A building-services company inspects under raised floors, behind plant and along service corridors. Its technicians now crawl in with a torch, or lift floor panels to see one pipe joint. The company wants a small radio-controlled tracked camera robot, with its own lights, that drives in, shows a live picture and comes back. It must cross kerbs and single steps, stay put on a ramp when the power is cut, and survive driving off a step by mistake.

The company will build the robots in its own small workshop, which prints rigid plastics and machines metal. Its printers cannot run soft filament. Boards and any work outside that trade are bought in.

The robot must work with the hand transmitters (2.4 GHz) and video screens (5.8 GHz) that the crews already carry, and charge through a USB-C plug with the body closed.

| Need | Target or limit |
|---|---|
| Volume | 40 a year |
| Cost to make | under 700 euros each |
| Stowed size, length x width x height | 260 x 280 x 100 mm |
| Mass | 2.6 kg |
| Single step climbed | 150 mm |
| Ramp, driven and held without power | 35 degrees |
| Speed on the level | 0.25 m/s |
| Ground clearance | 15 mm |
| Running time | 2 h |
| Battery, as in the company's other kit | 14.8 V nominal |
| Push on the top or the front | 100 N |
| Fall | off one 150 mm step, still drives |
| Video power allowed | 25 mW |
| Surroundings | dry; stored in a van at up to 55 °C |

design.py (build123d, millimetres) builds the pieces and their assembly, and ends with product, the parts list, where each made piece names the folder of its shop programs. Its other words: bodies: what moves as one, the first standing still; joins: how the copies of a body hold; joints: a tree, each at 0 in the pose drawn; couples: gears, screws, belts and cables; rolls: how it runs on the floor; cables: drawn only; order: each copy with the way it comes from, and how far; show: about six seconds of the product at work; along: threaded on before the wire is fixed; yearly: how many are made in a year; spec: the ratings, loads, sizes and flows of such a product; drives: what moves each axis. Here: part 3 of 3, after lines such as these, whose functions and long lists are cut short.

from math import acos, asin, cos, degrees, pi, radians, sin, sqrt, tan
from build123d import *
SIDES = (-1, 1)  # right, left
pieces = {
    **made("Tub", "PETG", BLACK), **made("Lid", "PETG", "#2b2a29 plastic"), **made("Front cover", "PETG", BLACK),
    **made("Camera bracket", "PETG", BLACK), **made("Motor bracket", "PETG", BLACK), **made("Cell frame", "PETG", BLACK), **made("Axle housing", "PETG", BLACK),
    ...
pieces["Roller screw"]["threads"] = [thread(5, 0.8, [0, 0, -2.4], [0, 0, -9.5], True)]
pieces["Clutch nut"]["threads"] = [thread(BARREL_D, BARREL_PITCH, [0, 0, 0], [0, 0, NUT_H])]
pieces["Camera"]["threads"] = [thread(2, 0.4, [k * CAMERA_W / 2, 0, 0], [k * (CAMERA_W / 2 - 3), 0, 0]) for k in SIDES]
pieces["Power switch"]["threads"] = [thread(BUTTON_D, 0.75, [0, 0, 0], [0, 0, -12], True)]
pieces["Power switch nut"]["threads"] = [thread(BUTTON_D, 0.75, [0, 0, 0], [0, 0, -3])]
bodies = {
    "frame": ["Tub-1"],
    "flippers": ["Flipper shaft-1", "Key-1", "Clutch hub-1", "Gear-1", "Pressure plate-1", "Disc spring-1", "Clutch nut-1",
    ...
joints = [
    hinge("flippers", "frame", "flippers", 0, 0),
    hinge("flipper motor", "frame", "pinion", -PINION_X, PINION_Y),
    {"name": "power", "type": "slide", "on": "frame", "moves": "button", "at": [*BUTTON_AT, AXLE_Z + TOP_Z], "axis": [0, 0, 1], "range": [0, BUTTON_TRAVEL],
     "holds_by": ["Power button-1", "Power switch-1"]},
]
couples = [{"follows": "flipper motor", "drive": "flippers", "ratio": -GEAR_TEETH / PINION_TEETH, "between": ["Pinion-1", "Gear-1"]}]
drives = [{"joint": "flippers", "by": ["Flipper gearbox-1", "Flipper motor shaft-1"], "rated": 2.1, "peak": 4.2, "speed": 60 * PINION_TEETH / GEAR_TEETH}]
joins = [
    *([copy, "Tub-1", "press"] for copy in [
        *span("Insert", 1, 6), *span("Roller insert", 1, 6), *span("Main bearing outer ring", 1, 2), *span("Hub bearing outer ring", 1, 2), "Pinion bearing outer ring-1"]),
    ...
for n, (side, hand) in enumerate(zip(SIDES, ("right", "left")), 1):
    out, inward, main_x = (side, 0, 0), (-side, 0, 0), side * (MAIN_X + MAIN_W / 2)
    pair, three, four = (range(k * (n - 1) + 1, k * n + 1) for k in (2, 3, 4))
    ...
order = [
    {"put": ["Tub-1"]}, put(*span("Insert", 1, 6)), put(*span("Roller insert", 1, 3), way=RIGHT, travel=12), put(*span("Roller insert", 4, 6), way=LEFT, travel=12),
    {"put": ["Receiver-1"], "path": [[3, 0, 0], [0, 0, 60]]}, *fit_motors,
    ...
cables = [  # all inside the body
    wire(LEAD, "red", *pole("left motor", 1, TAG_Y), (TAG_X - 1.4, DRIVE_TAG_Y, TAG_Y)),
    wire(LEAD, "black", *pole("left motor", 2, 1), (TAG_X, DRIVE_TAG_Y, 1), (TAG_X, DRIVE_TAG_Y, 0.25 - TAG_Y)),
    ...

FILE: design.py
product = {
    "name": "Tracked RC camera robot",
    "yearly": 40,
    "pieces": pieces, "bodies": bodies, "joins": joins, "joints": joints, "couples": couples, "drives": drives, "order": order, "cables": cables,
    "rolls": {"along": [0, -1, 0], "wheels": [["right track", "Rear wheel-1"], ["left track", "Rear wheel-2"]], "driven_by": "right track"},
    "show": [
        {"light": True, "seconds": 0.5},
        {"move": {"flippers": 140}, "seconds": 2},
        {"move": {"right track": 240, "left track": 240}, "seconds": 1.5},
        {"move": {"flippers": 178}, "seconds": 1},
        {"move": {"flippers": 0, "right track": 0, "left track": 0}, "seconds": 2},
    ],
    "spec": {
        "grams": 2000,
        "size": [245, 230, 90], "volts": 14.8,
        "loads": [
            {"joint": "flippers", "newton_metres": 2.1}, {"joint": "right track", "newton_metres": 0.4}, {"joint": "left track", "newton_metres": 0.4},
            *({"on": wheel, "newtons": 150, "way": [0, 0, 1]} for wheel in ("Rear wheel-1", "Front wheel-1")),  # a fall off one step
            {"on": "Tip wheel-1", "newtons": 29, "way": [0, 0, 1]},  # the same fall on a flipper: at this force the clutch lets it swing up, until the main wheels land
            *({"on": "Tip wheel-1", "newtons": 20, "way": [way, 0, 0]} for way in SIDES),  # its whole weight, lying on its side or caught by a flipper
            {"on": "Roller-3", "newtons": 40, "way": [0, 0, 1]},  # twice its weight on one track, on a step's edge
            {"on": "Lid-1", "newtons": 100, "way": [0, 0, -1]}, {"on": "Front cover-1", "newtons": 100, "way": [0, 1, 0]}]},
}
